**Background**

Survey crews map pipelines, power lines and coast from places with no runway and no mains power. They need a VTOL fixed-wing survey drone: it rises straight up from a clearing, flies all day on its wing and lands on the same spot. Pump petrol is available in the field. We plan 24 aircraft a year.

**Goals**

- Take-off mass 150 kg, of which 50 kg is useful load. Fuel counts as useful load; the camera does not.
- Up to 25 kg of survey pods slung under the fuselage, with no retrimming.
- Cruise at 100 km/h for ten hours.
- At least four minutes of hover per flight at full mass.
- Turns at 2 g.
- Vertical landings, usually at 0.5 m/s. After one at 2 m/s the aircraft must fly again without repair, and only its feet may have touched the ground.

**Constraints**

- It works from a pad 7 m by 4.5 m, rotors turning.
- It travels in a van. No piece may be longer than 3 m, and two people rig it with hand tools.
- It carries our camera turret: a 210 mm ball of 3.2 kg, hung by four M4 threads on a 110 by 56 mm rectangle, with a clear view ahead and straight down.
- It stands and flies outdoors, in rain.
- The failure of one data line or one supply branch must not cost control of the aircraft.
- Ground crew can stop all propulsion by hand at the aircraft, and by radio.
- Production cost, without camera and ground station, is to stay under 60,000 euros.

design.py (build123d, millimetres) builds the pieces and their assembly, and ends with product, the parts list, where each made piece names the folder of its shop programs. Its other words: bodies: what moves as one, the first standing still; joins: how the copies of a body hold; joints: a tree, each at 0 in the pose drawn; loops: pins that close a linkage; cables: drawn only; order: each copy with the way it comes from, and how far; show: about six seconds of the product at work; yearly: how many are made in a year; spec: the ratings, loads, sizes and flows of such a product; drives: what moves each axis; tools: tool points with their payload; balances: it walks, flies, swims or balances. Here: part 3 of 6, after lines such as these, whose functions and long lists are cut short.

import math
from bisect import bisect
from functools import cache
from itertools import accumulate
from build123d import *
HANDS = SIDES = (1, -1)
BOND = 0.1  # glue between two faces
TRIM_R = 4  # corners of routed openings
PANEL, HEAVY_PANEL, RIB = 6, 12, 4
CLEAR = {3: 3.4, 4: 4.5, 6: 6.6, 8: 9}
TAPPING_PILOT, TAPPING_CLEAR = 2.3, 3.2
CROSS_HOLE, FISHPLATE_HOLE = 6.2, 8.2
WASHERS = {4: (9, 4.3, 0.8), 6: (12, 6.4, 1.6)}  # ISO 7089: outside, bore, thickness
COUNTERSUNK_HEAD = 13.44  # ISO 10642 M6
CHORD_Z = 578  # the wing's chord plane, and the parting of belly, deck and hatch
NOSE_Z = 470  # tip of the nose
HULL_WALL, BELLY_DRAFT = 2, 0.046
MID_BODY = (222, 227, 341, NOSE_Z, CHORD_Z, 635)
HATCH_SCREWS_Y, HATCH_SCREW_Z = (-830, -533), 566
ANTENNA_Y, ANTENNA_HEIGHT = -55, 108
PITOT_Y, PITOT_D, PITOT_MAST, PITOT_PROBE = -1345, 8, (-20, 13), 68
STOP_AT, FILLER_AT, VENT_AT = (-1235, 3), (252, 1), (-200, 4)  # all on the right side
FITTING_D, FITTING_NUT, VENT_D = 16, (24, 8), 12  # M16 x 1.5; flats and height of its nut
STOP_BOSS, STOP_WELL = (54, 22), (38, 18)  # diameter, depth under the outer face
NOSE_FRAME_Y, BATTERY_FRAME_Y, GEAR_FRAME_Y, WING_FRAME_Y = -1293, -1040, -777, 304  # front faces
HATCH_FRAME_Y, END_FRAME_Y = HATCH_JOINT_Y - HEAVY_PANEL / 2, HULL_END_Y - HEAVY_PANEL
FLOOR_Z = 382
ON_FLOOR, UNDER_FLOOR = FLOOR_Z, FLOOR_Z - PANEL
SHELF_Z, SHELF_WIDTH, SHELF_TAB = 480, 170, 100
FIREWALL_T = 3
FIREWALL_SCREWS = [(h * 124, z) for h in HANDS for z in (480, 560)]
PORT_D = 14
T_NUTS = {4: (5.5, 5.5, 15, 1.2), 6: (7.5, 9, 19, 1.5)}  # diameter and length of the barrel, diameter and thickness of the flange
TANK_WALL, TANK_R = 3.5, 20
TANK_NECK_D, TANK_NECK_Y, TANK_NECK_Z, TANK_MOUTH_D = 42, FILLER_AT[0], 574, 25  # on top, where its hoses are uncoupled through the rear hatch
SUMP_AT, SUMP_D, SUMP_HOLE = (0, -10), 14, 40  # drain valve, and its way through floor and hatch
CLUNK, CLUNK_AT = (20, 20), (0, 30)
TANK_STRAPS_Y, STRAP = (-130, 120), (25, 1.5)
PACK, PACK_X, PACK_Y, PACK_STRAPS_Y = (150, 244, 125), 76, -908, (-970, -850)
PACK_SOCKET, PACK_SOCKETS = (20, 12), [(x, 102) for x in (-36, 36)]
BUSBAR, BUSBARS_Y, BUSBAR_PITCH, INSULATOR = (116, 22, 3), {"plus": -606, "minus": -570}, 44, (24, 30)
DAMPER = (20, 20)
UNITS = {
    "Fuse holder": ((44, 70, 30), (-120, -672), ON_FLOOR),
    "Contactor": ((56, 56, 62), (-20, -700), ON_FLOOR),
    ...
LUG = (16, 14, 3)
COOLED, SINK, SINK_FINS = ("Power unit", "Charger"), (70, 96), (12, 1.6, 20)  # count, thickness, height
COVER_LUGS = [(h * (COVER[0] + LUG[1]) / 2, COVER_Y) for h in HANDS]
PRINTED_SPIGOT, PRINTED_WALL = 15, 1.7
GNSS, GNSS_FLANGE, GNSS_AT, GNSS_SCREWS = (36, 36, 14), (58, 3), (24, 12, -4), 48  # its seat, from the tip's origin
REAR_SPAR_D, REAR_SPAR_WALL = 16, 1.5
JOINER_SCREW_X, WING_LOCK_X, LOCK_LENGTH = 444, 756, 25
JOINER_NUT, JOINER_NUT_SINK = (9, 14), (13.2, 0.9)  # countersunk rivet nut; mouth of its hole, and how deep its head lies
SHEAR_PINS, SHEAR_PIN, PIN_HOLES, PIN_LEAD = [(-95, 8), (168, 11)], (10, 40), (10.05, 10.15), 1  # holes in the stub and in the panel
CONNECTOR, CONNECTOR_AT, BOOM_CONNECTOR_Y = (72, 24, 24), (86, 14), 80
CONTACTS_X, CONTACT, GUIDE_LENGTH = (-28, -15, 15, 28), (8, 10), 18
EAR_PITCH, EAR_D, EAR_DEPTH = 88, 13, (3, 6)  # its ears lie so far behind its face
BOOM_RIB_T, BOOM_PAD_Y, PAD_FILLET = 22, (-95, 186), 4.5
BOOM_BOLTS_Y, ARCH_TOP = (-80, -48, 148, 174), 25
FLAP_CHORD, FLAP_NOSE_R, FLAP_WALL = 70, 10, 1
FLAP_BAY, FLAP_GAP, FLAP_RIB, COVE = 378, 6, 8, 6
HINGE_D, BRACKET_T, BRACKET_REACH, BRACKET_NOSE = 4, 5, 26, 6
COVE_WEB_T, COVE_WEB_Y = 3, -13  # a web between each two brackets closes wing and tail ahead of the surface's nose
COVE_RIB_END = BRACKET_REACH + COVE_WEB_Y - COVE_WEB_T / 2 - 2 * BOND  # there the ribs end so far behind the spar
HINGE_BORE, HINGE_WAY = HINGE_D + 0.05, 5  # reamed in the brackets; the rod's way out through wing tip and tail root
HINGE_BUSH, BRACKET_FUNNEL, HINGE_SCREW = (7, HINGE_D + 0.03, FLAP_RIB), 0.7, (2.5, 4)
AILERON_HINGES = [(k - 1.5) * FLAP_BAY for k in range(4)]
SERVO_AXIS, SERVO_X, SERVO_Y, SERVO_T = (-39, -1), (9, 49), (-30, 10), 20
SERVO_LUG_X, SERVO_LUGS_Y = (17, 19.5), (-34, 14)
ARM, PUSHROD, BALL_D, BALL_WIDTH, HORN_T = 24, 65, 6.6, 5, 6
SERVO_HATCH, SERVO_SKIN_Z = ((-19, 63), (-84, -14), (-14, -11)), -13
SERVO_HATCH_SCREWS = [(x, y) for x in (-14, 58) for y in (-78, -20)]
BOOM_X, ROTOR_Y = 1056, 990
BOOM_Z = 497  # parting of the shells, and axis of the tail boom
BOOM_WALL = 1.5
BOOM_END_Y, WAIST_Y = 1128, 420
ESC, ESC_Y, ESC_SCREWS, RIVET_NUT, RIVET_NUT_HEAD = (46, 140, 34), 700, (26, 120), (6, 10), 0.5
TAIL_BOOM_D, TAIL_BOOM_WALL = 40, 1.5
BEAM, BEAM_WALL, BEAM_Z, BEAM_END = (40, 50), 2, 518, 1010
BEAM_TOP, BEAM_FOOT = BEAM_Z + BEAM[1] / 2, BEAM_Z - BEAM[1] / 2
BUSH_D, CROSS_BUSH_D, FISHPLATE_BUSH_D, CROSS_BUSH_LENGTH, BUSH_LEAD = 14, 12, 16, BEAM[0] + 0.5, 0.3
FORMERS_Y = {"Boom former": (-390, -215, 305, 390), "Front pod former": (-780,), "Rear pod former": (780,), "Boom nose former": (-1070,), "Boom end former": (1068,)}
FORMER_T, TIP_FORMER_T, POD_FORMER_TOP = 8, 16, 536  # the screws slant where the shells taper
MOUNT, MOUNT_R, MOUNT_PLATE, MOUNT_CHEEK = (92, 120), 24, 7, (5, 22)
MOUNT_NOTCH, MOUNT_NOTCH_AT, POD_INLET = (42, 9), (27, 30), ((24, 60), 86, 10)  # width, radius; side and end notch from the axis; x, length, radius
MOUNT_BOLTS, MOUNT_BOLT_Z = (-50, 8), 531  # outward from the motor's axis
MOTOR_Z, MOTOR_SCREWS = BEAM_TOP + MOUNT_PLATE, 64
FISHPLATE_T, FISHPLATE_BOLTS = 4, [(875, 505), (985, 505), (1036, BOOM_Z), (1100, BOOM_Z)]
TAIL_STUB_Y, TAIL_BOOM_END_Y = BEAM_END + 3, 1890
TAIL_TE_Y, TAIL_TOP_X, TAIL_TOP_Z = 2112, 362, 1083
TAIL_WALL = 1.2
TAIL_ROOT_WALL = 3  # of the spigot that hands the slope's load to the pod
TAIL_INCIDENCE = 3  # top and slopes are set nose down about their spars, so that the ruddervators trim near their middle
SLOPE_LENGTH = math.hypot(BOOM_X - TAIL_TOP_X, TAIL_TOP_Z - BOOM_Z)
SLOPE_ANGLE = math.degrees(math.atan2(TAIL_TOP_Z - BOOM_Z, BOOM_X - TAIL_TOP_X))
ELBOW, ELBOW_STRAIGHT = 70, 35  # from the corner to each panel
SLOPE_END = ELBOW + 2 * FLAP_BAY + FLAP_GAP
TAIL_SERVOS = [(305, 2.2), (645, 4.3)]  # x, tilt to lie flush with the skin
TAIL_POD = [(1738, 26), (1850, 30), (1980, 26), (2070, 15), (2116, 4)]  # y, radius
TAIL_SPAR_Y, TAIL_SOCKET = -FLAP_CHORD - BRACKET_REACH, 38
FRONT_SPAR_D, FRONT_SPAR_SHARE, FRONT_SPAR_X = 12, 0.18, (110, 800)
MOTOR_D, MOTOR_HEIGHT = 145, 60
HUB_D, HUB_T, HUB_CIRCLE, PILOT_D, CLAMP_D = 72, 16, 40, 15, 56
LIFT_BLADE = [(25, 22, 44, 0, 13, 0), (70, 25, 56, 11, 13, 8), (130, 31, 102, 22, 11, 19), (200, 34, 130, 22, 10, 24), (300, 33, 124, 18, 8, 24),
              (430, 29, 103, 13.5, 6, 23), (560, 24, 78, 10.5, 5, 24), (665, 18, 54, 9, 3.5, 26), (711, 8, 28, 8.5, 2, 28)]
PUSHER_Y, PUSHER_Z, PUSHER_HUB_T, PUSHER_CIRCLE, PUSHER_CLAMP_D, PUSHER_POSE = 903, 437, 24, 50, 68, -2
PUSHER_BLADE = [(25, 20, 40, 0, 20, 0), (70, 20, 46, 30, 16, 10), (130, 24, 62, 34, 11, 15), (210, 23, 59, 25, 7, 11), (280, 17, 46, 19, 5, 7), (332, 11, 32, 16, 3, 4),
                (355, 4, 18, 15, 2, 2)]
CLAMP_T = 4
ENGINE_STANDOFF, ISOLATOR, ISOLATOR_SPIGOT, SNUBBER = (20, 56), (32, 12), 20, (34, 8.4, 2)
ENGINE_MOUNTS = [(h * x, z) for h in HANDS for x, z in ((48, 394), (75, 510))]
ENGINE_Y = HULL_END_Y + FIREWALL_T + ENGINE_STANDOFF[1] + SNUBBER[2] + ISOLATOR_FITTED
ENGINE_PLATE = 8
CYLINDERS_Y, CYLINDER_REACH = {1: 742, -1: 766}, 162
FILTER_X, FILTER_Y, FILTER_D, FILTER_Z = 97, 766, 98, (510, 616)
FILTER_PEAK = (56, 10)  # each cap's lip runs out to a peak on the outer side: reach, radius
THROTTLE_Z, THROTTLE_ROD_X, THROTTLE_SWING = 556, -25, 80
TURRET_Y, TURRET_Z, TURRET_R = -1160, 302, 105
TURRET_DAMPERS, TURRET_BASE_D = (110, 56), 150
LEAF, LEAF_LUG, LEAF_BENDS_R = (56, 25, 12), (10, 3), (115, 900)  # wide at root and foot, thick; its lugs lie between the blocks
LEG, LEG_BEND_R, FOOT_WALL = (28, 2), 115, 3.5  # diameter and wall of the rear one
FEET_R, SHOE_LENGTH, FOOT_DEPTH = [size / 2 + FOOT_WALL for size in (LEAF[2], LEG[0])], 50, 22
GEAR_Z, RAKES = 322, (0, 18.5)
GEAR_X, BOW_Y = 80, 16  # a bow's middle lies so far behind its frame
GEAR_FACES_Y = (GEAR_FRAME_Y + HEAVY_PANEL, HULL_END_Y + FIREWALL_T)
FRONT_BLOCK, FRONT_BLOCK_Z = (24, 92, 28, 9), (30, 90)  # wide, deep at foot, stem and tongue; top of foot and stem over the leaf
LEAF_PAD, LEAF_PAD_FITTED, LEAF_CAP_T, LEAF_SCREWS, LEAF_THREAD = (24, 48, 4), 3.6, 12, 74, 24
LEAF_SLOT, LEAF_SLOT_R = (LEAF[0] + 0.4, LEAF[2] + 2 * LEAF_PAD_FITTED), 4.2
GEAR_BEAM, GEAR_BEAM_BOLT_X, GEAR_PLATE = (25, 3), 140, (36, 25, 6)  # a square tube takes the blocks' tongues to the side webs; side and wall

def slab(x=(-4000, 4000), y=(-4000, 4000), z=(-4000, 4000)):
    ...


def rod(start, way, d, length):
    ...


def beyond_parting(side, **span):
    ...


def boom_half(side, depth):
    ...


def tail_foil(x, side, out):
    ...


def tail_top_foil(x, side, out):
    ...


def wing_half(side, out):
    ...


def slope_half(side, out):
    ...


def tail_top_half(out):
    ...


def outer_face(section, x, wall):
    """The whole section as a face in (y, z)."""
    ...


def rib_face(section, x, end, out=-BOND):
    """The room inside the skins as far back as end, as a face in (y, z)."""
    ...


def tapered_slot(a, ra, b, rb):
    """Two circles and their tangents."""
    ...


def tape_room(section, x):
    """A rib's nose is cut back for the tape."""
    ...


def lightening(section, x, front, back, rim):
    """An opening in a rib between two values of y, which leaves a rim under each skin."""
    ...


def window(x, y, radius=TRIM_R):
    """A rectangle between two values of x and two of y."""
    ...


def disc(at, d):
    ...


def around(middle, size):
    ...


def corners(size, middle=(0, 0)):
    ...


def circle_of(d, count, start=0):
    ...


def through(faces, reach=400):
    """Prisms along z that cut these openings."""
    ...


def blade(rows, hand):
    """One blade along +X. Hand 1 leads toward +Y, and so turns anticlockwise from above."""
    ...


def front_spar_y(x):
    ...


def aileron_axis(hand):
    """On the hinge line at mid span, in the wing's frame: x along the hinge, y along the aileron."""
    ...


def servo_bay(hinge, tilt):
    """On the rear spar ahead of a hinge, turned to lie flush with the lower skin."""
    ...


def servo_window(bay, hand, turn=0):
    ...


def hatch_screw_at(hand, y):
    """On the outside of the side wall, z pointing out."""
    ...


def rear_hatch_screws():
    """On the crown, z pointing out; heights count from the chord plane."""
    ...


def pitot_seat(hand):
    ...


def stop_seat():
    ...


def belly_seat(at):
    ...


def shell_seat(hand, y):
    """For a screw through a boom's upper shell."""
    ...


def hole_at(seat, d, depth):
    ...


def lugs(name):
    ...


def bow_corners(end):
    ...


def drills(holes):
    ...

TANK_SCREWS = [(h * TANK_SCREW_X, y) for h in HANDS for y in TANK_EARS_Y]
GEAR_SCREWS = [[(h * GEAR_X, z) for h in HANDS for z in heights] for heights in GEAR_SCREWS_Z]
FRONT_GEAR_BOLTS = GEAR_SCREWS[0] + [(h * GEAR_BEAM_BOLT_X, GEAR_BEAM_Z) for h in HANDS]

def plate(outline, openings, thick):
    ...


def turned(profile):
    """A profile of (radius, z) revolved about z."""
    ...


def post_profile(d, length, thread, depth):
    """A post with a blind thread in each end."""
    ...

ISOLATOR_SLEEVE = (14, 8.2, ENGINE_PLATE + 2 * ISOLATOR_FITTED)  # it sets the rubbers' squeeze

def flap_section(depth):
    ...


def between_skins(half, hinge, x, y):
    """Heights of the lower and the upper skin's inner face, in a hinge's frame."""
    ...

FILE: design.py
NOTCH_RIB_X, NOTCH_RIB_Y = AILERON_HINGES[0] - BRACKET_T / 2 - BOND - RIB / 2, (COVE_WEB_Y - COVE_WEB_T / 2, 0, 56)


@cache
def make_notch_rib():
    """It closes the wing beside the aileron's inner end. Drawn in (y, z) of the hinge."""
    lower, upper = zip(*([(y, z) for z in between_skins(wing_half, aileron_axis(1), NOTCH_RIB_X + RIB / 2, y)] for y in NOTCH_RIB_Y))
    with BuildSketch() as outline:
        Polygon(*lower, *upper[::-1], align=None)
    return plate(outline.sketch, [], RIB)


def bracket_blank():
    return plate(tapered_slot((-BRACKET_REACH, 0), 10.5, (0, 0), BRACKET_NOSE), [disc((-BRACKET_REACH, 0), REAR_SPAR_D + 2 * BOND), disc((0, 0), HINGE_BORE)], BRACKET_T)


@cache
def make_hinge_bracket():
    """Bonded on the rear spar in a jig that lines up the bores. In one bracket of each hinge a set screw holds the rod."""
    with BuildPart() as bracket:
        add(bracket_blank())
        chamfer(bracket.edges().filter_by(GeomType.CIRCLE).group_by(SortBy.RADIUS)[0], BRACKET_FUNNEL)
        add(rod((0, 0, BRACKET_T / 2), (0, -1, 0), HINGE_SCREW[0], 2 * BRACKET_NOSE), mode=Mode.SUBTRACT)
    return bracket.part


@cache
def make_horn():
    with BuildPart() as horn:
        with BuildSketch(Plane.YZ):
            Polygon((3, -8), (-4.4, -ARM + 1.2), (3, -ARM - 3.4), (32, -6), align=None)
            with Locations((0, -ARM)):
                Circle(4.6)
                Circle(1.6, mode=Mode.SUBTRACT)
        extrude(amount=HORN_T / 2, both=True)
        with BuildSketch(Plane.YZ):
            add(flap_section(-2))
            add(window((3, 36), (-20, 0), 0), mode=Mode.INTERSECT)
        extrude(amount=9, both=True)
        extrude(Plane.YZ * flap_section(-BOND), amount=20, both=True, mode=Mode.SUBTRACT)
    return horn.part


@cache
def make_servo_frame():
    """A sleeve on the rear spar with two rails, joined in front. Its origin is on the spar, between the rails."""
    x, y, z = SERVO_HATCH
    middle, width = sum(x) / 2, x[1] - x[0]
    with BuildPart() as frame:
        with BuildSketch(Plane.YZ):
            Circle(10.4)
            add([window((y[0] - 4, y[1]), (z[1], -2), 0), window((y[1] - 1, 0), (-9.5, -2), 0)])
            Circle(REAR_SPAR_D / 2 + BOND, mode=Mode.SUBTRACT)
        extrude(amount=width / 2, both=True)
        add(slab(around(0, width - 20), (y[0] + 1, -12)), mode=Mode.SUBTRACT)
        add(through([disc((sx - middle, sy), TAPPING_PILOT) for sx, sy in SERVO_HATCH_SCREWS]), mode=Mode.SUBTRACT)
    return frame.part


@cache
def make_servo_hatch(hand):
    """It carries the servo on two posts; a blister covers the arm. Its origin is on the rear spar, in the pushrod's plane."""
    x, y, z = SERVO_HATCH
    with BuildPart() as hatch:
        extrude(window(x, y).translate((0, 0, z[0])), amount=z[1] - z[0])
        with BuildSketch(Plane.YZ.offset(1.5)):
            with Locations((SERVO_AXIS[0] + 2, z[0])):
                Ellipse(40, 21)
            add(window((-100, y[1] - 6), (-50, z[0]), 0), mode=Mode.INTERSECT)
        extrude(amount=10.5, both=True)
        with BuildSketch(Plane.YZ.offset(1.5)):
            with Locations((SERVO_AXIS[0] + 2, z[0])):
                Ellipse(38, 19.5)
        extrude(amount=9, both=True, mode=Mode.SUBTRACT)
        add(slab((-7.5, 10.5), (y[1] - 20, 0), (z[0] - 5, 0)), mode=Mode.SUBTRACT)
        for lug in SERVO_LUGS_Y:
            at = SERVO_AXIS[0] + lug
            add(slab((SERVO_LUG_X[1], SERVO_LUG_X[1] + 10), around(at, 7.4), (z[1], SERVO_AXIS[1] + 4.5)))
            add(rod((SERVO_LUG_X[1], at, SERVO_AXIS[1]), (1, 0, 0), TAPPING_PILOT, 10), mode=Mode.SUBTRACT)
        add(through([disc(at, TAPPING_CLEAR) for at in SERVO_HATCH_SCREWS]), mode=Mode.SUBTRACT)
        if hand < 0:
            mirror(about=Plane.YZ, mode=Mode.REPLACE)
    return hatch.part


# ---------------------------------------------------------------- Booms

def boom_openings(side):
    """Above: motors, heat sinks and the wing's pad. Below: the boom bolts, and the motors' air inlets, which also reach their screws."""
    if side < 0:
        (near, far), long, r = POD_INLET
        return [disc((0, y), 16) for y in BOOM_BOLTS_Y] + [window((h * near, h * far), around(f * ROTOR_Y, long), r) for f in (-1, 1) for h in HANDS]
    motors = [disc((0, f * ROTOR_Y), MOTOR_D + 5) for f in (-1, 1)]
    sinks = [window(around(0, ESC[0] + 2), around(f * ESC_Y, ESC[1] + 2)) for f in (-1, 1)]
    return [*motors, *sinks, window(around(0, BOOM_RIB_T + 8), (BOOM_PAD_Y[0] - 2, BOOM_PAD_Y[1] + 2))]


SHELL_SCREWS = [(h, y) for places in FORMERS_Y.values() for y in places for h in HANDS]


def shell_holes():
    return [hole_at(shell_seat(*at), TAPPING_CLEAR, BOOM_WALL + 3) for at in SHELL_SCREWS]


@cache
def make_boom_shell(side):
    """The upper one lifts off over the motors, for the wiring and the cross bolts."""
    with BuildPart() as shell:
        add(boom_half(side, 0) & beyond_parting(side, y=(-2000, BOOM_END_Y)))
        add(boom_half(side, BOOM_WALL), mode=Mode.SUBTRACT)
        add(through(boom_openings(side)) + drills(shell_holes() if side > 0 else []), mode=Mode.SUBTRACT)
    return shell.part


@cache
def make_boom_former(name):
    """Its origin is on the shells' parting, at its station. Those in the pods are open above, for the leads; the last one rings the tail stub"""
    y, beam = FORMERS_Y[name][0], around(0, BEAM[0] + 2 * BOND)
    thick = TIP_FORMER_T if abs(y) > ROTOR_Y else FORMER_T
    room, foot = around(y, thick), BEAM_FOOT - BOND - BOOM_Z
    opening = {"Boom former": slab(beam, z=(foot, BEAM_TOP + BOND - BOOM_Z)), "Boom nose former": slab(beam, z=(0, 100)),
               "Boom end former": slab(around(0, 2 * MOUNT_HALF + 2), z=(4 - TAIL_BOOM_D / 2, TAIL_BOOM_D / 2 - 2))}.get(name, slab(beam, z=(foot, 100)))
    with BuildPart() as former:
        for side in SIDES:
            top = 100 if name == "Boom former" else POD_FORMER_TOP - BOOM_Z
            add(boom_half(side, BOOM_WALL + BOND) & slab(y=room, z=(0, side * top)))
        add([opening, *(rod(*hole_at(shell_seat(h, y), TAPPING_PILOT, 12)) for h in HANDS)], mode=Mode.SUBTRACT)
        if name == "Boom end former":
            add(rod((0, room[0], 0), (0, 1, 0), TAIL_BOOM_D + 2 * BOND, thick), mode=Mode.SUBTRACT)
        add(former.part.translate((0, -y, 0)), mode=Mode.REPLACE)
    return former.part


MOUNT_GAP = CROSS_BUSH_LENGTH + BOND
MOUNT_HALF = MOUNT_GAP / 2 + MOUNT_CHEEK[0]


def mount_cheeks():
    return [window((h * MOUNT_GAP / 2, h * MOUNT_HALF), (2 - MOUNT[1] / 2, MOUNT_BOLTS[1] + 12), 0) for h in HANDS]


def mount_outline():
    """Notched between the motor's screws, under each of its vents but the one that the beam covers."""
    (wide, r), (side, end) = MOUNT_NOTCH, MOUNT_NOTCH_AT
    with BuildSketch() as outline:
        RectangleRounded(*MOUNT, MOUNT_R)
        add([*(window((h * side, h * 100), around(0, wide), r) for h in HANDS), window(around(0, wide), (end, 100), r)], mode=Mode.SUBTRACT)
    return outline.face()


@cache
def make_motor_mount():
    """A saddle over the beam, with the motor's face on z = 0 and the boom's end toward +y"""
    with BuildPart() as mount:
        with BuildSketch():
            add(mount_outline())
            with GridLocations(MOTOR_SCREWS, MOTOR_SCREWS, 2, 2):
                Circle(CLEAR[6] / 2, mode=Mode.SUBTRACT)
        extrude(amount=-MOUNT_PLATE)
        with BuildSketch(Plane.XY.offset(-MOUNT_PLATE)):
            add(mount_cheeks())
        extrude(amount=-MOUNT_CHEEK[1])
        with BuildSketch(Plane.YZ):
            add([disc((y, MOUNT_BOLT_Z - MOTOR_Z), CROSS_HOLE) for y in MOUNT_BOLTS])
        extrude(amount=MOUNT[0], both=True, mode=Mode.SUBTRACT)
    return mount.part


@cache
def make_fishplate():
    """Joins the tail stub to the beam, by the grip of four M8 bolts on the bushes' faces. Drawn in (y, z)"""
    first, last = FISHPLATE_BOLTS[0], FISHPLATE_BOLTS[-1]
    with BuildSketch() as outline:
        Polygon((first[0] - 13, BEAM_FOOT), (BEAM_END, BOOM_Z - 13), (last[0] + 13, BOOM_Z - 11), (last[0] + 13, BOOM_Z + 11), (BEAM_END, BEAM_Z + 1),
                (first[0] - 13, BEAM_Z), align=None)
        fillet(outline.vertices(), 5)
    return plate(outline.sketch, [disc(at, FISHPLATE_HOLE) for at in FISHPLATE_BOLTS], FISHPLATE_T)


# ---------------------------------------------------------------- Tail

def slope_openings():
    return [servo_window(servo_bay(Pos(x, -FLAP_CHORD, 0), tilt), 1) for x, tilt in TAIL_SERVOS]


@cache
def make_slope_skin(hand, side):
    with BuildPart() as skin:
        if hand < 0:
            mirror(make_slope_skin(1, side), about=Plane.YZ)
        else:
            add(slope_half(side, TAIL_WALL) & beyond_parting(side, x=(ELBOW + BOND, SLOPE_END - BOND), y=(-1000, -FLAP_CHORD - COVE)))
            add(slope_half(side, 0), mode=Mode.SUBTRACT)
            if side < 0:
                add(through(slope_openings()), mode=Mode.SUBTRACT)
    return skin.part


@cache
def make_tail_top_skin():
    with BuildPart() as skin:
        add(tail_top_half(TAIL_WALL) & beyond_parting(1, x=around(0, 2 * (TAIL_TOP_X - ELBOW - BOND))))
        add(tail_top_half(0), mode=Mode.SUBTRACT)
    return skin.part


FRONT_SWEEP = math.degrees(math.atan(front_spar_y(0) - front_spar_y(1)))


@cache
def make_slope_rib(x):
    """Drawn in (y, z)"""
    edge, y, r = x - RIB / 2, front_spar_y(x), FRONT_SPAR_D / 2 + BOND
    run = RIB / 2 * math.tan(math.radians(FRONT_SWEEP)) + r / math.cos(math.radians(FRONT_SWEEP)) - r
    openings = [tapered_slot((y - run, 0), r, (y + run, 0), r), disc((TAIL_SPAR_Y, 0), REAR_SPAR_D + 2 * BOND), lightening(tail_foil, edge, y + 13, TAIL_SPAR_Y - 15, 5)]
    return plate(rib_face(tail_foil, edge, TAIL_SPAR_Y + COVE_RIB_END), [*openings, tape_room(tail_foil, edge)], RIB)


@cache
def make_tail_top_rib():
    """Drawn in (y, z)"""
    openings = [disc((TAIL_SPAR_Y, 0), REAR_SPAR_D + 2 * BOND), lightening(tail_top_foil, 0, -168, TAIL_SPAR_Y - 15, 5), tape_room(tail_top_foil, 0)]
    return plate(rib_face(tail_top_foil, 0, -35), openings, RIB)


def tail_setting(share=1):
    """Turns a tail panel about its spar, by this share of the incidence."""
    return Pos(0, TAIL_SPAR_Y, 0) * Rot(share * TAIL_INCIDENCE, 0, 0) * Pos(0, -TAIL_SPAR_Y, 0)


def tail_rooms(x, wall=PRINTED_WALL):
    """The hollows of a printed tail piece, ahead of the spar and behind it."""
    return [rib_face(tail_foil, x, TAIL_SPAR_Y - 17, -wall), tapered_slot((TAIL_SPAR_Y + 19, 0), 7.5, (-30, 0), 2)]

@cache
def make_tail_elbow():
    """Its origin is the corner; its legs fall away to each side by half the slope's angle."""
    half = math.radians(SLOPE_ANGLE / 2)
    radius = (ELBOW - ELBOW_STRAIGHT) / math.tan(half)
    leg = Rot(0, SLOPE_ANGLE / 2, 0) * Pos(ELBOW - ELBOW_STRAIGHT, 0, 0) * tail_setting() * Plane.YZ.location
    way = Plane(leg).z_dir
    with BuildSketch() as section:
        add(outer_face(tail_foil, ELBOW, TAIL_WALL))
        add(tail_rooms(ELBOW), mode=Mode.SUBTRACT)
    with BuildSketch() as spigot:
        add(rib_face(tail_foil, ELBOW, TAIL_SPAR_Y - 14))
        add(tail_rooms(ELBOW)[0], mode=Mode.SUBTRACT)
    with BuildPart() as elbow:
        extrude(leg * section.face(), amount=ELBOW_STRAIGHT, dir=way)
        extrude(leg * Pos(0, 0, ELBOW_STRAIGHT) * spigot.face(), amount=PRINTED_SPIGOT, dir=way)
        mirror(about=Plane.YZ)
        revolve(leg * section.face(), Axis((0, 0, -radius / math.cos(half)), (0, -1, 0)), SLOPE_ANGLE)
        socket = rod((leg * Pos(TAIL_SPAR_Y, 0, ELBOW_STRAIGHT)).position, -way, REAR_SPAR_D + 2 * BOND, TAIL_SOCKET)
        add([socket, socket.mirror(Plane.YZ)], mode=Mode.SUBTRACT)
    return elbow.part


@cache
def make_tail_root(hand):
    """The pod on the tail boom's end; its foot turns from the pod's axis to the slope's incidence. Its origin is on the boom's axis at the trailing edge."""
    rows = [(r, y - TAIL_TE_Y) for y, r in TAIL_POD]
    face, foot, front, seat = SLOPE_END - SLOPE_LENGTH, -2, rows[0][1], TAIL_BOOM_END_Y - TAIL_TE_Y
    bore = TAIL_BOOM_D / 2 + BOND

    def across(x):
        return tail_setting(min((x - foot) / (face - foot), 1)) * Plane.YZ.offset(x).location

    with BuildPart() as root:
        if hand < 0:
            mirror(make_tail_root(1), about=Plane.YZ)
        else:
            with BuildSketch():
                with BuildLine():
                    Spline(*rows)
                    Polyline(rows[-1], (0, rows[-1][1]), (0, front), rows[0])
                make_face()
            revolve(axis=Axis.Y)
            add(Solid.make_loft([(across(x) * outer_face(tail_foil, SLOPE_LENGTH + x, TAIL_WALL)).outer_wire() for x in (face, foot)], True))
            extrude(across(face) * rib_face(tail_foil, SLOPE_END - PRINTED_SPIGOT, TAIL_SPAR_Y - 14), amount=PRINTED_SPIGOT, dir=(-1, 0, 0))
            for room, stations in zip(tail_rooms(SLOPE_END - PRINTED_SPIGOT, TAIL_ROOT_WALL), ((face - PRINTED_SPIGOT, face, -32), (face, -26))):
                add(Solid.make_loft([(across(x) * room).outer_wire() for x in stations], True), mode=Mode.SUBTRACT)
            with BuildSketch():
                Polygon((0, front), (bore + 0.8, front), (bore, front + 0.8), (bore, front + 40), (25, front + 50), (26, seat - 50), (bore, seat - 40), (bore, seat),
                        (18, seat), (24, seat + 10), (22, seat + 100), (10, seat + 170), (0, seat + 170), align=None)
            revolve(axis=Axis.Y, mode=Mode.SUBTRACT)
            extrude(Plane.YZ.offset(-40) * window((seat + 12, seat + 85), (-9, 9), 8), amount=40, dir=(1, 0, 0), mode=Mode.SUBTRACT)
            add(rod((face, TAIL_SPAR_Y, 0), (1, 0, 0), REAR_SPAR_D + 2 * BOND, TAIL_SOCKET), mode=Mode.SUBTRACT)
            add(rod((across(face) * Pos(-FLAP_CHORD, 0)).position, (1, 0, 0), HINGE_WAY, -2 * face), mode=Mode.SUBTRACT)
    return root.part


# ---------------------------------------------------------------- Bought units

@cache
def make_propeller(lift, hand):
    """Two blades and their hub, about z."""
    rows, thick, holes = (LIFT_BLADE, HUB_T, circle_of(HUB_CIRCLE, 4, 45)) if lift else (PUSHER_BLADE, PUSHER_HUB_T, circle_of(PUSHER_CIRCLE, 6))
    one = blade(rows, hand)
    with BuildPart() as propeller:
        Cylinder(HUB_D / 2, thick)
        add([one, one.rotate(Axis.Z, 180)])
        add(through([disc((0, 0), PILOT_D + BOND), *(disc(at, CLEAR[6]) for at in holes)]), mode=Mode.SUBTRACT)
    return propeller.part


MOTOR_BEARING, MOTOR_BEARINGS_Z, MOTOR_STACK, MOTOR_GAP_D, MOTOR_LEADS = (25, 47, 12), (4, 36), (11, 51), 131, 72  # bearings 6005, for the rotor's tilting moment in transition


@cache
def make_motor_stator():
    """Spoked base, bearing tube and 24 wound teeth. The leads leave toward -y"""
    with BuildPart() as stator:
        with BuildSketch():
            Circle(66)
            add(window((-18, 18), (-MOTOR_LEADS, 0)))
            Circle(60, mode=Mode.SUBTRACT)
            Circle(32)
            with PolarLocations(46, 4, 45):
                Rectangle(34, 18)
        extrude(amount=8)
        with BuildSketch(Plane.XY.offset(8)):
            with GridLocations(MOTOR_SCREWS, MOTOR_SCREWS, 2, 2):
                Circle(6)
        extrude(amount=MOTOR_STACK[0] - 8)
        Cylinder(29, MOTOR_BEARINGS_Z[1] + MOTOR_BEARING[2], align=(Align.CENTER, Align.CENTER, Align.MIN))
        with BuildSketch(Plane.XY.offset(MOTOR_STACK[0])):
            Circle(MOTOR_GAP_D / 2)
            with PolarLocations(59, 24):
                Rectangle(18, 3, mode=Mode.SUBTRACT)
            Circle(42, mode=Mode.SUBTRACT)
        extrude(amount=MOTOR_STACK[1] - MOTOR_STACK[0])
        with BuildSketch(Plane.XY.offset(20)):
            with PolarLocations(31, 6):
                Rectangle(26, 6)
        extrude(amount=20)
        add([rod((0, 0, 0), (0, 0, 1), 41, 60), *(rod((0, 0, z), (0, 0, 1), *MOTOR_BEARING[1:]) for z in MOTOR_BEARINGS_Z)], mode=Mode.SUBTRACT)
        add([rod((*at, 0), (0, 0, 1), 6, MOTOR_STACK[0]) for at in corners((MOTOR_SCREWS, MOTOR_SCREWS))], mode=Mode.SUBTRACT)
    return stator.part


@cache
def make_motor_bell():
    """Vented bell with 28 magnets, on a shaft with its locknut."""
    with BuildPart() as bell:
        r, top, shaft, pilot = MOTOR_D / 2, MOTOR_HEIGHT, MOTOR_BEARING[0] / 2 - 0.02, PILOT_D / 2 - 0.02
        low, high = MOTOR_BEARINGS_Z[0] - BOND, MOTOR_BEARINGS_Z[1] + MOTOR_BEARING[2] + BOND
        add(turned([(0, 1), (15, 1), (15, low), (shaft, low), (shaft, high), (15, high), (15, 49), (28, 49), (30, 54), (r - 3.5, 54), (r - 3.5, 9), (r, 9),
                    (r, top - 3), (r - 3, top), (pilot, top), (pilot, top + 24), (0, top + 24)]))
        with BuildSketch(Plane.XY.offset(MOTOR_STACK[0])):
            with PolarLocations(MOTOR_GAP_D / 2 + 2.5, 28):
                Rectangle(4, 11)
        extrude(amount=MOTOR_STACK[1] - MOTOR_STACK[0])
        add([rod((*at, 50), (0, 0, 1), 22, 20) for at in circle_of(102, 8)] + [rod((*at, 49), (0, 0, 1), 6, 11) for at in circle_of(HUB_CIRCLE, 4, 45)],
            mode=Mode.SUBTRACT)
    return bell.part


@cache
def make_motor_bearing():
    bore, outside, width = MOTOR_BEARING
    i, r = bore / 2, outside / 2
    return turned([(i, 0), (i + 2.7, 0), (i + 2.7, 0.6), (r - 2.5, 0.6), (r - 2.5, 0), (r, 0), (r, width), (r - 2.5, width), (r - 2.5, width - 0.6),
                   (i + 2.7, width - 0.6), (i + 2.7, width), (i, width)])


ESC_FINS = 6


@cache
def make_speed_controller():
    wide, long, high = ESC
    with BuildPart() as case:
        extrude(window(around(0, wide), around(0, long)), amount=high)
        with BuildSketch(Plane.XY.offset(high)):
            with GridLocations(6, 1, 7, 1):
                Rectangle(3, ESC_SCREWS[1] - 20)
            add([disc(at, 8) for at in corners(ESC_SCREWS)])
        extrude(amount=-ESC_FINS, mode=Mode.SUBTRACT)
        add(through([disc(at, CLEAR[4]) for at in corners(ESC_SCREWS)]), mode=Mode.SUBTRACT)
        add([rod((*at, 0), (0, 0, 1), 8, 0.6) for at in corners(ESC_SCREWS)], mode=Mode.SUBTRACT)
    return case.part


FLANGE_Y = PUSHER_Y - PUSHER_HUB_T / 2 - ENGINE_Y
THROTTLE = Vector(THROTTLE_ROD_X, FILTER_Y - ENGINE_Y, THROTTLE_Z - PUSHER_Z)


def make_engine():
    """Opposed twin about its crankshaft, from the front of its mounting plate."""
    mounts = [(x, z - PUSHER_Z) for x, z in ENGINE_MOUNTS]
    intake, (foot, top) = FILTER_Y - ENGINE_Y, (z - PUSHER_Z for z in FILTER_Z)
    with BuildPart() as engine:
        with BuildSketch(Plane.XZ):
            add([tapered_slot((0, 0), 44, at, 19) for at in mounts])
            add([disc(at, ISOLATOR_SPIGOT) for at in mounts], mode=Mode.SUBTRACT)
        extrude(amount=-ENGINE_PLATE)
        with BuildSketch():  # starter-generator, crankcase and nose bearing
            Polygon((0, 0), (40, 0), (40, 28), (56, 28), (56, 62), (46, 66), (52, 90), (52, 215), (32, 240), (30, FLANGE_Y - 22), (0, FLANGE_Y - 22), align=None)
        revolve(axis=Axis.Y)
        for h in HANDS:
            y = CYLINDERS_Y[h] - ENGINE_Y
            add([rod((0, y, 0), (h, 0, 0), 76, CYLINDER_REACH - 2), rod((0, y, 0), (h, 0, 0), 20, CYLINDER_REACH + 22)])
            fins = [Plane.YZ.offset(h * (CYLINDER_REACH - 9 * k)) * window(around(y, 116 - k), around(0, 120 - 2 * k), 38) for k in range(11)]
            add([Solid.extrude(fin, (-3 * h, 0, 0)) for fin in fins])
            add([rod((h * FILTER_X, intake, 20), (0, 0, 1), 44, foot), rod((h * FILTER_X, intake, foot), (0, 0, 1), FILTER_D, top - foot - 10)])
            add(Pos(h * FILTER_X, intake, top - 10) * turned([(0, 0), (FILTER_D / 2 + 2, 0), (FILTER_D / 2 + 2, 4), (FILTER_D / 2 - 8, 10), (0, 12)]))
            peak = tapered_slot((h * FILTER_X, intake), FILTER_D / 2 + 1, (h * (FILTER_X + FILTER_PEAK[0]), intake), FILTER_PEAK[1])
            extrude(peak.translate((0, 0, top - 10)), amount=3, dir=(0, 0, 1))
            add([rod((h * FILTER_X, y, -100), (0, 0, 1), 34, 80), rod((h * FILTER_X, 40, -105), (0, 1, 0), 64, 170),
                 rod((h * FILTER_X, 205, -112), (0, 1, -0.3), 22, 45)])  # silencer
        extrude(Plane.XZ.offset(-70) * window((-62, 18), (45, 152), 38), amount=34, dir=(0, 1, 0))  # ignition and injection box, with a domed top
        lug, servo = THROTTLE.X + SERVO_LUG_X[1], THROTTLE.Y + PUSHROD
        add(slab((lug, lug + 11), (servo - 18, servo + 38), (20, THROTTLE.Z - SERVO_T / 2)))
        for y in SERVO_LUGS_Y:
            add(slab((lug, lug + 11), around(servo - y, 7.4), (20, THROTTLE.Z + 5)))
            add(rod((lug, servo - y, THROTTLE.Z), (1, 0, 0), 3, 11), mode=Mode.SUBTRACT)
        add([rod((-FILTER_X, intake, THROTTLE.Z), (1, 0, 0), 8.1, 2 * FILTER_X), rod((0, 30, 0), (0, 1, 0), 25.1, FLANGE_Y)], mode=Mode.SUBTRACT)
    return engine.part


def make_crankshaft():
    """With the propeller flange, whose face is on z = 0; the engine lies toward +z."""
    with BuildPart() as crank:
        add(turned([(0, -PUSHER_HUB_T - CLAMP_T - 3), (PILOT_D / 2, -PUSHER_HUB_T - CLAMP_T - 3), (PILOT_D / 2, 0), (35, 0), (35, 14), (22, 21), (12.5, 21),
                    (12.5, FLANGE_Y - 31), (0, FLANGE_Y - 31)]))
        add([rod((*at, 0), (0, 0, 1), 6, 14) for at in circle_of(PUSHER_CIRCLE, 6)], mode=Mode.SUBTRACT)
    return crank.part


def arm_face():
    with BuildSketch(Plane.YZ.offset(BALL_WIDTH / 2)) as arm:
        add(tapered_slot((0, 0), 6, (0, -ARM), 4.2))
        add(disc((0, -ARM), 3), mode=Mode.SUBTRACT)
    return arm.sketch


def make_throttle_shaft():
    with BuildPart() as shaft:
        extrude(arm_face(), amount=4, dir=(1, 0, 0))
        add(rod((1 - FILTER_X - THROTTLE_ROD_X, 0, 0), (1, 0, 0), 8, 2 * FILTER_X - 2))
    return shaft.part


@cache
def make_servo_case():
    """About its output shaft"""
    with BuildPart() as case:
        extrude(Plane.YZ.offset(SERVO_X[0]) * window(SERVO_Y, around(0, SERVO_T), 2), amount=SERVO_X[1] - SERVO_X[0], dir=(1, 0, 0))
        with BuildSketch(Plane.YZ.offset(SERVO_LUG_X[0])):
            add(window((SERVO_LUGS_Y[0] - 3.5, SERVO_LUGS_Y[1] + 3.5), around(0, SERVO_T - 2), 2))
            add([disc((y, 0), 3.2) for y in SERVO_LUGS_Y], mode=Mode.SUBTRACT)
        extrude(amount=SERVO_LUG_X[1] - SERVO_LUG_X[0])
        add(rod((7, 0, 0), (1, 0, 0), 13, 3))
        add(rod((7, 0, 0), (1, 0, 0), 6.1, 12), mode=Mode.SUBTRACT)
    return case.part


@cache
def make_servo_arm():
    with BuildPart() as arm:
        extrude(arm_face(), amount=4, dir=(1, 0, 0))
        add(rod((4, 0, 0), (1, 0, 0), 6, 14.9))
    return arm.part


@cache
def make_pushrod():
    with BuildPart() as link:
        add(rod((0, 0, 0), (0, 1, 0), 3, PUSHROD))
        for y, way in ((0, 1), (PUSHROD, -1)):
            add([rod((-2, y, 0), (1, 0, 0), 8.4, 4), rod((0, y + 2 * way, 0), (0, way, 0), 3.8, 14)])
            add(Solid.make_sphere(BALL_D / 2 + 0.03, Plane((0, y, 0), z_dir=(1, 0, 0))), mode=Mode.SUBTRACT)
    return link.part


@cache
def make_rod_end_ball():
    """The screw clamps it, and the pushrod's eye turns on it."""
    with BuildPart() as ball:
        add(Solid.make_sphere(BALL_D / 2, Plane.YZ) & slab(around(0, BALL_WIDTH)))
        add(rod((-BALL_WIDTH, 0, 0), (1, 0, 0), 3.05, 2 * BALL_WIDTH), mode=Mode.SUBTRACT)
    return ball.part


TURRET_TOP = SHELF_Z - DAMPER[1] - TURRET_Z
TURRET_GAP = 64


def make_turret_base():
    """Pan motor, slip ring and encoder, about the ball's centre"""
    with BuildPart() as base:
        add(turned([(0, 125), (30.1, 125), (30.1, 108), (60, 108), (60, 135), (TURRET_BASE_D / 2, 146), (TURRET_BASE_D / 2, TURRET_TOP), (9, TURRET_TOP),
                    (9, TURRET_TOP + 10), (0, TURRET_TOP + 10)]))
        add([rod((*at, TURRET_TOP), (0, 0, -1), 4, 11) for at in corners(TURRET_DAMPERS)], mode=Mode.SUBTRACT)
    return base.part


def make_turret_yoke():
    with BuildPart() as yoke:
        with BuildSketch(Plane.XZ):
            with BuildLine():
                Polyline((0, -TURRET_R), (0, 124.9), (30, 124.9), (30, 107.5), (TURRET_R - 4, 107.5), (TURRET_R, 103), (TURRET_R, 0))
                RadiusArc((TURRET_R, 0), (0, -TURRET_R), TURRET_R)
            make_face()
        revolve(axis=Axis.Z)
        add(slab(around(0, 2 * TURRET_GAP), z=(-200, 62)), mode=Mode.SUBTRACT)
        add(Solid.make_sphere(TURRET_R - 1) & slab(around(0, 2 * TURRET_GAP)), mode=Mode.SUBTRACT)
        add(rod((-85, 0, 0), (1, 0, 0), 40.1, 170), mode=Mode.SUBTRACT)
    return yoke.part


def make_turret_ball():
    """With a daylight and a thermal lens in its flat."""
    flat = -86
    with BuildPart() as ball:
        Sphere(TURRET_R - 2)
        add(slab(around(0, 2 * TURRET_GAP - 1), (flat, 200)), mode=Mode.INTERSECT)
        add(rod((-84.9, 0, 0), (1, 0, 0), 40, 169.8))
        add([rod((0, flat, -20), (0, 1, 0), 52, 4), rod((0, flat, 30), (0, 1, 0), 34, 4)], mode=Mode.SUBTRACT)
    return ball.part


@cache
def make_wing_connector(plug):
    """Self-mating, with its face on z = 0 and its body toward +z. The signal contacts lie in the keyed guide"""
    (d, long), play = CONTACT, 0 if plug else BOND
    with BuildPart() as body:
        extrude(window(around(0, CONNECTOR[0]), around(0, CONNECTOR[1]), 6), amount=CONNECTOR[2])
        with BuildSketch(Plane.XY.offset(EAR_DEPTH[0])):
            SlotCenterToCenter(EAR_PITCH, EAR_D)
            with GridLocations(EAR_PITCH, 1, 2, 1):
                Circle(CLEAR[4] / 2, mode=Mode.SUBTRACT)
        extrude(amount=EAR_DEPTH[1] - EAR_DEPTH[0])
        for faces, length, lead in (([disc((x, 0), d + 2 * play) for x in CONTACTS_X], long, 1), ([tapered_slot((-3, 0), 6 + play, (4, 0), 4 + play)], GUIDE_LENGTH, 2)):
            if plug:
                extrude(faces, amount=length, dir=(0, 0, -1))
                chamfer(body.edges().group_by(Axis.Z)[0], lead)
            else:
                extrude(faces, amount=length + 1, dir=(0, 0, 1), mode=Mode.SUBTRACT)
    return body.part


TAIL_CONNECTOR = (TAIL_BOOM_D - 2 * TAIL_BOOM_WALL - 2 * BOND, 18)


@cache
def make_tail_connector(plug):
    r, long = TAIL_CONNECTOR[0] / 2, TAIL_CONNECTOR[1]
    return turned([(0, -8), (8, -8), (8, 0), (r, 0), (r, long), (0, long)] if plug else [(0, 9), (8.1, 9), (8.1, 0), (r, 0), (r, long), (0, long)])


@cache
def make_box(size, radius=4):
    """A battery or a small box, standing on z = 0"""
    with BuildPart() as box:
        extrude(window(around(0, size[0]), around(0, size[1]), radius), amount=size[2])
        chamfer(box.edges().group_by(Axis.Z)[-1], 1.5)
    return box.part


@cache
def make_pack():
    """With a shrouded, keyed socket for each pole"""
    with BuildPart() as pack:
        add(make_box(PACK))
        add([rod((*at, PACK[2]), (0, 0, 1), *PACK_SOCKET) for at in PACK_SOCKETS])
    return pack.part


def make_unit(name):
    """A box with two lugs and two rows of sockets on top"""
    size, middle, _ = UNITS[name]
    with BuildPart() as unit:
        extrude(window(around(0, LUG[0]), around(0, size[1] + 2 * LUG[1])), amount=LUG[2])
        add(make_box((*size[:2], size[2] - 6), min(size[:2]) / 2 - 1 if name in ("Contactor", "Fuel pump") else 4))
        add([slab(around(0, size[0] * 0.6), around(way * size[1] / 4, 12), (LUG[2], size[2])) for way in (1, -1)])
        add(through([disc((0, y - middle[1]), CLEAR[4]) for _, y in lugs(name)]), mode=Mode.SUBTRACT)
        if name in COOLED:
            (count, thick, high), keel = SINK_FINS, MID_BODY[2] - FLOOR_Z
            extrude(window(around(0, SINK[0]), around(0, SINK[1])), amount=keel, dir=(0, 0, 1))
            with BuildSketch(Plane.XY.offset(keel)):
                with GridLocations((SINK[0] - 2 * TRIM_R) / (count - 1), 1, count, 1):
                    Rectangle(thick, SINK[1] - 2)
            extrude(amount=-high)
    return unit.part


@cache
def make_lug(size, upright):
    """Its palm lies on z = 0 round the screw, with the barrel toward +x, upright or in line"""
    wide, thick, barrel, at, end = size
    with BuildPart() as lug:
        with BuildSketch():
            add(window((-wide / 2, at + barrel / 2 if upright else at + 2), around(0, wide), 3))
            Circle(WASHERS[6][1] / 2, mode=Mode.SUBTRACT)
        extrude(amount=thick)
        add(rod((at, 0, thick), (0, 0, 1), barrel, end - thick) if upright else rod((at, 0, barrel / 2), (1, 0, 0), barrel, end - at))
    return lug.part


@cache
def make_gnss():
    """Its antenna looks up; the flange under it lies against z = 0"""
    with BuildPart() as receiver:
        add(make_box(GNSS))
        with BuildSketch():
            RectangleRounded(GNSS[0], GNSS_FLANGE[0], TRIM_R)
            with GridLocations(1, GNSS_SCREWS, 1, 2):
                Circle(TAPPING_CLEAR / 2, mode=Mode.SUBTRACT)
        extrude(amount=-GNSS_FLANGE[1])
    return receiver.part


STOP_BODY, FILLER_BODY, VENT_BODY = 28, 26, 18


def make_stop_switch():
    """Its bezel lies on z = 0, under a mushroom that latches and is freed by a key"""
    r = FITTING_D / 2
    return turned([(0, -STOP_BODY), (r - 1, -STOP_BODY), (r - 1, -15), (r, -15), (r, 0), (11, 0), (11, 5), (6, 5), (6, 9), (15, 9), (15, 14), (11, 17), (0, 18)])


def make_filler():
    """A dry-break coupling with its dust cap; the flange lies on z = 0"""
    r = FITTING_D / 2
    return turned([(0, -FILLER_BODY), (5, -FILLER_BODY), (5, -14), (r, -14), (r, 0), (13, 0), (13, 2), (10, 4), (0, 4)])


def make_antenna():
    return turned([(0, -12), (3, -12), (3, 0), (7, 0), (7, 3), (3, 14), (2.2, ANTENNA_HEIGHT), (0, ANTENNA_HEIGHT)])


def make_antenna_socket():
    """Its flange lies on z = 0, under the deck"""
    return turned([(3, 0), (20, 0), (20, -1.5), (6, -2.5), (6, -14), (0, -14), (0, -13), (3, -13)])


@cache
def make_pitot():
    """Its mast goes through the skin along z; the probe points straight ahead."""
    seat, knee = pitot_seat(1), Vector(0, 0, PITOT_MAST[1])
    ahead = Vector(-seat.x_dir.Y, 0, -seat.z_dir.Y)
    tip = knee + ahead * PITOT_PROBE
    with BuildPart() as pitot:
        with BuildLine():
            FilletPolyline((0, 0, PITOT_MAST[0]), knee, tip, radius=10)
        with BuildSketch(Plane.XY.offset(PITOT_MAST[0])):
            Circle(PITOT_D / 2)
        sweep()
        chamfer(pitot.edges().filter_by(GeomType.CIRCLE).sort_by(Axis.X)[-1], 2)
        add(rod(tip, -ahead, 2, 20), mode=Mode.SUBTRACT)
    return pitot.part


@cache
def make_grommet():
    """Its groove takes the firewall, from z = 0"""
    r, t = PORT_D / 2, FIREWALL_T
    return turned([(4, -2.5), (r - 1, -2.5), (r + 0.8, 0), (r, 0), (r, t), (r + 2.5, t), (r + 1.5, t + 2), (4, t + 2)])


@cache
def make_edge_grommet(wide, long):
    """It lines a cable window in a boom's beam, with its flange on z = 0"""
    with BuildPart() as grommet:
        for grow, height, mode in ((1.5, 1, Mode.ADD), (-BOND, -2 * BEAM_WALL, Mode.ADD), (-1, 1, Mode.SUBTRACT), (-1, -2 * BEAM_WALL, Mode.SUBTRACT)):
            with BuildSketch():
                RectangleRounded(wide + 2 * grow, long + 2 * grow, 6 + grow)
            extrude(amount=height, mode=mode)
    return grommet.part


def make_vent_nipple():
    """The tank breathes through it. Its flange is bonded on the belly, at z = 0"""
    r = VENT_D / 2 - BOND
    return turned([(1.5, 6), (3, 6), (4, 2), (10, 1.5), (10, BOND), (r, BOND), (r, -6), (2.5, -6), (2.5, -13), (2, -VENT_BODY), (1.5, -VENT_BODY)])


TANK_CAP = (32, 20, 16)  # diameter, height, depth in the mouth
VALVE_SEAT, VALVE_THREAD = (0, 14, TANK_CAP[1] / 2), (10, 8)  # on the stopper; M10 x 1, and its length
VALVE_BODY, VALVE_COIL = (16, 26), (22, 26)  # side and length; diameter and length


def make_tank_cap():
    """An expanding stopper on z = 0, with the filler's coupling, the pick-up's port, a roll-over vent valve and the level sensor"""
    r, (d, high, deep) = TANK_MOUTH_D / 2, TANK_CAP
    with BuildPart() as cap:
        add(turned([(0, -deep), (r - 1, -deep), (r, 1 - deep), (r, 0), (d / 2, 0), (d / 2, high - 2), (d / 2 - 2, high), (0, high)]))
        add([slab(y=(VALVE_SEAT[1], d), z=(0, high)), rod(VALVE_SEAT, (0, -1, 0), VALVE_THREAD[0], VALVE_THREAD[1] + 3)], mode=Mode.SUBTRACT)
    return cap.part


def make_fuel_valve():
    """Screwed into the stopper, above the fuel. It is shut unless the engine's stop line feeds it, so no hose can siphon"""
    side, long = VALVE_BODY
    with BuildPart() as valve:
        add(slab(around(0, side), (0, long), around(0, side)))
        add([rod((0, 0, 0), (0, -1, 0), *VALVE_THREAD), rod((side / 2, long / 2, 0), (1, 0, 0), *VALVE_COIL)])
    return valve.part


def make_drain_valve():
    """Its rubber bush swells in the tank's bottom, at z = 0; pushed from below, it lets out water and dirt"""
    r, stem = SUMP_D / 2, MID_BODY[2] + 1 - FLOOR_Z
    return turned([(0, stem), (5, stem), (6, stem + 1), (6, -4), (11, -4), (11, 0), (r, 0), (r, TANK_WALL + 2), (r - 1, TANK_WALL + 3), (0, TANK_WALL + 3)])


def make_clunk():
    """The weighted filter on the pick-up hose"""
    r, high = CLUNK[0] / 2, CLUNK[1]
    return turned([(0, 0), (r - 1, 0), (r, 1), (r, high - 6), (4, high), (0, high)])


@cache
def make_strap(half_width, top, radius):
    """Webbing round a load and under the floor, in (x, z) from the floor's top"""
    wide, thick = STRAP
    with BuildPart() as strap:
        for grow, mode in ((thick, Mode.ADD), (0, Mode.SUBTRACT)):
            with BuildSketch(Plane.XZ) as loop:
                add(window(around(0, 2 * (half_width + grow)), (-PANEL - grow, top + grow), 0))
                if radius + grow:
                    fillet(loop.vertices().group_by(Axis.Y)[-1], radius + grow)
            extrude(amount=wide / 2, both=True, mode=mode)
    return strap.part


@cache
def make_damper(size, thread, studs):
    """A rubber bobbin on z = 0 with a stud at each end."""
    (d, high), r = size, thread / 2
    return turned([(0, -studs[0]), (r, -studs[0]), (r, 0), (d / 2, 0), (d / 2, 2), (d * 0.4, high / 2), (d / 2, high - 2), (d / 2, high), (r, high), (r, high + studs[1]),
                   (0, high + studs[1])])


TRAY_STUDS, TURRET_STUDS = (10, 10), (10, 13)


@cache
def make_isolator():
    """One rubber of an engine mount at its free height, on the lug's face at z = 0 with its spigot in the lug"""
    r, i, spigot = ISOLATOR[0] / 2, ISOLATOR_SLEEVE[0] / 2, ISOLATOR_SPIGOT / 2
    return turned([(i, -ENGINE_PLATE / 2), (spigot, -ENGINE_PLATE / 2), (spigot, 0), (r, 0), (r, ISOLATOR[1] - 2), (r - 2, ISOLATOR[1]), (i, ISOLATOR[1])])


@cache
def make_insulator():
    return turned(post_profile(*INSULATOR, 6, 14))


@cache
def make_shoe():
    """Stretched 3% over the leaf's end, and bonded; its sole flares fore and aft, along x."""
    r, (_, wide, thick) = FEET_R[0], LEAF
    with BuildPart() as shoe:
        with BuildSketch(Plane.YZ):
            Circle(r)
            add(window((-r, r), (0, FOOT_DEPTH), 0))
        extrude(amount=SHOE_LENGTH / 2, both=True)
        with BuildSketch(Plane.XZ):
            edge = [(SHOE_LENGTH / 2 - 4, -r), (SHOE_LENGTH / 2, -r / 2), (SHOE_LENGTH / 2, 2), (wide / 2 + FOOT_WALL, FOOT_DEPTH)]
            Polygon(*edge, *((-x, z) for x, z in edge[::-1]), align=None)
        extrude(amount=r, both=True, mode=Mode.INTERSECT)
        add(slab(around(0, 0.97 * wide), around(0, 0.97 * thick), (0, FOOT_DEPTH)), mode=Mode.SUBTRACT)
    return shoe.part


@cache
def make_foot():
    """Stretched 3% over the tube."""
    with BuildPart() as foot:
        Sphere(FEET_R[1])
        add(rod((0, 0, 0), (0, 0, 1), 2 * FEET_R[1] - 1, FOOT_DEPTH))
        add(rod((0, 0, 0), (0, 0, 1), LEG[0] - 0.8, FOOT_DEPTH), mode=Mode.SUBTRACT)
    return foot.part


@cache
def make_wing_lock():
    """A T-handle screw, shank toward -z."""
    with BuildPart() as lock:
        add([rod((0, 0, 0), (0, 0, -1), 6, LOCK_LENGTH), rod((0, 0, 0), (0, 0, 1), 11, 48), rod((-25, 0, 48), (1, 0, 0), 13, 50)])
    return lock.part


# ---------------------------------------------------------------- Standard parts

CAP_HEADS = {3: (5.5, 2.5), 4: (7, 3), 6: (10, 5), 8: (13, 6)}  # ISO 4762: head, key
BUTTON_HEADS = {4: (7.6, 2.2, 2.5), 6: (10.5, 3.3, 4)}  # ISO 7380: head, height, key
LOCK_NUTS = {3: (5.5, 2.4, 4), 4: (7, 3.2, 5), 6: (10, 5.2, 7), 8: (13, 6.8, 9.2)}  # ISO 10511: flats, thread, height


@cache
def make_cap_screw(d, length):
    head, key = CAP_HEADS[d]
    with BuildPart() as screw:
        add(turned([(0, -length), (d * 0.4, -length), (d / 2, d * 0.1 - length), (d / 2, 0), (head / 2, 0), (head / 2, d * 0.9), (head / 2 - d * 0.1, d), (0, d)]))
        with BuildSketch(Plane.XY.offset(d)):
            RegularPolygon(key / 2, 6, major_radius=False)
        extrude(amount=-0.55 * d, mode=Mode.SUBTRACT)
    return screw.part


@cache
def make_button_screw(d, length):
    head, high, key = BUTTON_HEADS[d]
    with BuildPart() as screw:
        add(turned([(0, -length), (d * 0.4, -length), (d / 2, d / 8 - length), (d / 2, 0), (head / 2, 0), (head / 2, 0.3), (head * 0.45, high * 0.4), (d * 0.42, high),
                    (0, high)]))
        with BuildSketch(Plane.XY.offset(high)):
            RegularPolygon(key / 2, 6, major_radius=False)
        extrude(amount=-0.6 * high, mode=Mode.SUBTRACT)
    return screw.part


@cache
def make_countersunk_screw(length):
    """M6, with the top of its head on z = 0."""
    r = COUNTERSUNK_HEAD / 2
    with BuildPart() as screw:
        add(turned([(0, -length), (2.4, -length), (3, 0.6 - length), (3, 3 - r), (r - 0.6, -0.6), (r - 0.6, 0), (0, 0)]))
        with BuildSketch():
            RegularPolygon(2, 6, major_radius=False)
        extrude(amount=-2.5, mode=Mode.SUBTRACT)
    return screw.part


@cache
def make_tapping_screw():
    with BuildPart() as screw:
        add(turned([(0, -9.5), (0.3, -9.5), (1.45, -7.2), (1.45, 0), (2.75, 0), (2.75, 1.4), (1.8, 2.4), (0, 2.4)]))
        add([slab((-1.4, 1.4), (-0.3, 0.3), (1.2, 3)), slab((-0.3, 0.3), (-1.4, 1.4), (1.2, 3))], mode=Mode.SUBTRACT)
    return screw.part


@cache
def make_lock_nut(d):
    flats, thread, high = LOCK_NUTS[d]
    with BuildPart() as nut:
        with BuildSketch():
            RegularPolygon(flats / 2, 6, major_radius=False)
        extrude(amount=thread)
        add(rod((0, 0, 0), (0, 0, 1), 0.9 * flats, high))
        add(rod((0, 0, 0), (0, 0, 1), d, high), mode=Mode.SUBTRACT)
    return nut.part


@cache
def make_fitting_nut():
    flats, high = FITTING_NUT
    with BuildPart() as nut:
        with BuildSketch():
            RegularPolygon(flats / 2, 6, major_radius=False)
            Circle(FITTING_D / 2, mode=Mode.SUBTRACT)
        extrude(amount=high)
    return nut.part


@cache
def make_set_screw():
    d, long = HINGE_SCREW
    with BuildPart() as screw:
        add(turned([(0, -long), (d / 2 - 0.3, -long), (d / 2, 0.3 - long), (d / 2, 0), (0, 0)]))
        with BuildSketch():
            RegularPolygon(0.65, 6, major_radius=False)
        extrude(amount=-1.5, mode=Mode.SUBTRACT)
    return screw.part


@cache
def make_t_nut(d):
    """Its flange on z = 0 and its barrel toward -z; the prongs are left off"""
    barrel, long, flange, thick = T_NUTS[d]
    return turned([(d / 2, -long), (barrel / 2, -long), (barrel / 2, 0), (flange / 2, 0), (flange / 2, thick), (d / 2, thick)])


@cache
def make_rivet_nut():
    """M4, its small head on z = 0 and its body toward -z."""
    r, long = RIVET_NUT[0] / 2, RIVET_NUT[1]
    return turned([(2, -long), (r - 0.3, -long), (r, 0.3 - long), (r, 0), (r + 0.6, 0), (r + 0.6, RIVET_NUT_HEAD), (2.2, RIVET_NUT_HEAD), (2.2, -3), (2, -3)])


@cache
def make_joiner_nut():
    """M6, its countersunk head just under z = 0 and its body toward -z."""
    r, long, (mouth, sunk) = JOINER_NUT[0] / 2, JOINER_NUT[1], JOINER_NUT_SINK
    return turned([(3, -long), (r - 0.3, -long), (r, 0.3 - long), (r, r - mouth / 2), (mouth / 2 - sunk, -sunk), (3.3, -sunk), (3.3, -6), (3, -6)])


@cache
def make_ring(d, bore, z):
    return turned([(bore / 2, z[0]), (d / 2, z[0]), (d / 2, z[1]), (bore / 2, z[1])])


def make_washer(d):
    return make_ring(*WASHERS[d][:2], (0, WASHERS[d][2]))


@cache
def make_shear_pin():
    r, long = SHEAR_PIN[0] / 2, SHEAR_PIN[1]
    return turned([(0, 0), (r - 1, 0), (r, 1), (r, long - 1), (r - 1, long), (0, long)])


# ---------------------------------------------------------------- Places. Lists hold the left side's copies first

UP, DOWN, AFT, AHEAD, LEFT, RIGHT = (0, 0, 1), (0, 0, -1), (0, 1, 0), (0, -1, 0), (1, 0, 0), (-1, 0, 0)
ENDS = (-1, 1)  # front and rear
WING = Pos(0, 0, CHORD_Z)
SECTION = Plane.YZ.location  # for what is drawn in (y, z)


def facing(point, way):
    """At a point, with z that way."""
    return Plane(point, x_dir=AFT if abs(way[0]) == 1 else LEFT, z_dir=way).location


def frame_at(front, thick, x=0):
    return facing((x, front + thick, 0), AHEAD)


def rib_at(x, thick=RIB):
    return Pos(x - thick / 2, 0, 0) * SECTION


def outward(hand):
    """Turns x toward that hand's wing tip."""
    return Rot(0, 0, 90 - 90 * hand)


def tail_corner(hand):
    """With x along the slope and y along the boom."""
    return Pos(hand * TAIL_TOP_X, TAIL_TE_Y, TAIL_TOP_Z) * Rot(0, hand * SLOPE_ANGLE, 0)


def slope(hand):
    return tail_corner(hand) * tail_setting()


def down_slope(hand):
    return slope(hand) * Rot(0, 90 - 90 * hand, 0)


def pattern(places, points, z=0, way=UP):
    return [at * facing((*point, z), way) for at in places for point in points]


def on_washer(at, d):
    return at * Pos(0, 0, WASHERS[d][2])


UNIT_LUGS = [(*at, face) for name, (_, _, face) in UNITS.items() for at in lugs(name)] + [(*at, ON_FLOOR) for at in COVER_LUGS]
GEAR_BLOCKS_AT = [[Pos(h * GEAR_X, y, GEAR_Z) * SECTION for h in HANDS] for y in GEAR_FACES_Y]
BOWS_AT = [Pos(0, y + BOW_Y, GEAR_Z) for y in GEAR_FACES_Y]
BOW_BOLTS_AT = pattern(BOWS_AT[1:], [(h * GEAR_X, 0) for h in HANDS], 0, AHEAD)
FEET_AT = [at * Plane(points[end], x_dir=across, z_dir=points[inner] - points[end]).location
           for at, points, across in zip(BOWS_AT, map(bow_corners, (0, 1)), (AFT, None)) for end, inner in ((-1, -2), (0, 1))]
# The roof of each front block's slot, then the cap's face under it
LEAF_SEATS_AT = [BOWS_AT[0] * facing((h * GEAR_X, 0, side * LEAF_SLOT[1] / 2), (0, 0, -side)) for side in SIDES for h in HANDS]
LEAF_CAPS_AT = [at * Pos(0, 0, -LEAF_CAP_T) for at in LEAF_SEATS_AT[2:]]
# Plates ahead of the gear frame, then behind the beam's ends; and the faces that the nuts bear on
GEAR_PLATES_AT = [facing((x, GEAR_FRAME_Y, z), AHEAD) for x, z in FRONT_GEAR_BOLTS]
GEAR_NUTS_AT = [facing((x, GEAR_FACES_Y[0] + depth, z), AFT)
                for (x, z), depth in zip(FRONT_GEAR_BOLTS, [FRONT_BLOCK[2], GEAR_BEAM[0] + FRONT_BLOCK[3]] * 2 + [GEAR_BEAM[0] + GEAR_PLATE[2]] * 2)]
GEAR_PLATES_AT += [at * Rot(180, 0, 0) for at in GEAR_NUTS_AT[4:]]

T_NUTS_AT = [Pos(*at, ON_FLOOR + HEAVY_PANEL) for at in TANK_SCREWS] + [facing((x, END_FRAME_Y, z), AHEAD) for x, z in GEAR_SCREWS[1] + FIREWALL_SCREWS]
HATCH_SCREWS_AT = [hatch_screw_at(h, y) for h in HANDS for y in HATCH_SCREWS_Y] + [WING * at for at in rear_hatch_screws()]
PITOTS_AT = [Pos(0, 0, NOSE_Z) * pitot_seat(h).location for h in HANDS]
STOP = Pos(0, 0, NOSE_Z) * stop_seat().location
FILLER, VENT = (WING * belly_seat(at).location for at in (FILLER_AT, VENT_AT))
FITTING_NUTS_AT = [at * facing((0, 0, -depth), DOWN) for at, depth in ((STOP, STOP_BOSS[1]), (FILLER, HULL_WALL + BOND))]
TANK_TOP = Pos(0, TANK_NECK_Y, TANK_NECK_Z)
FUEL_VALVE = TANK_TOP * Pos(VALVE_SEAT)
PACKS_AT = [Pos(h * PACK_X, PACK_Y, FLOOR_Z) for h in HANDS]
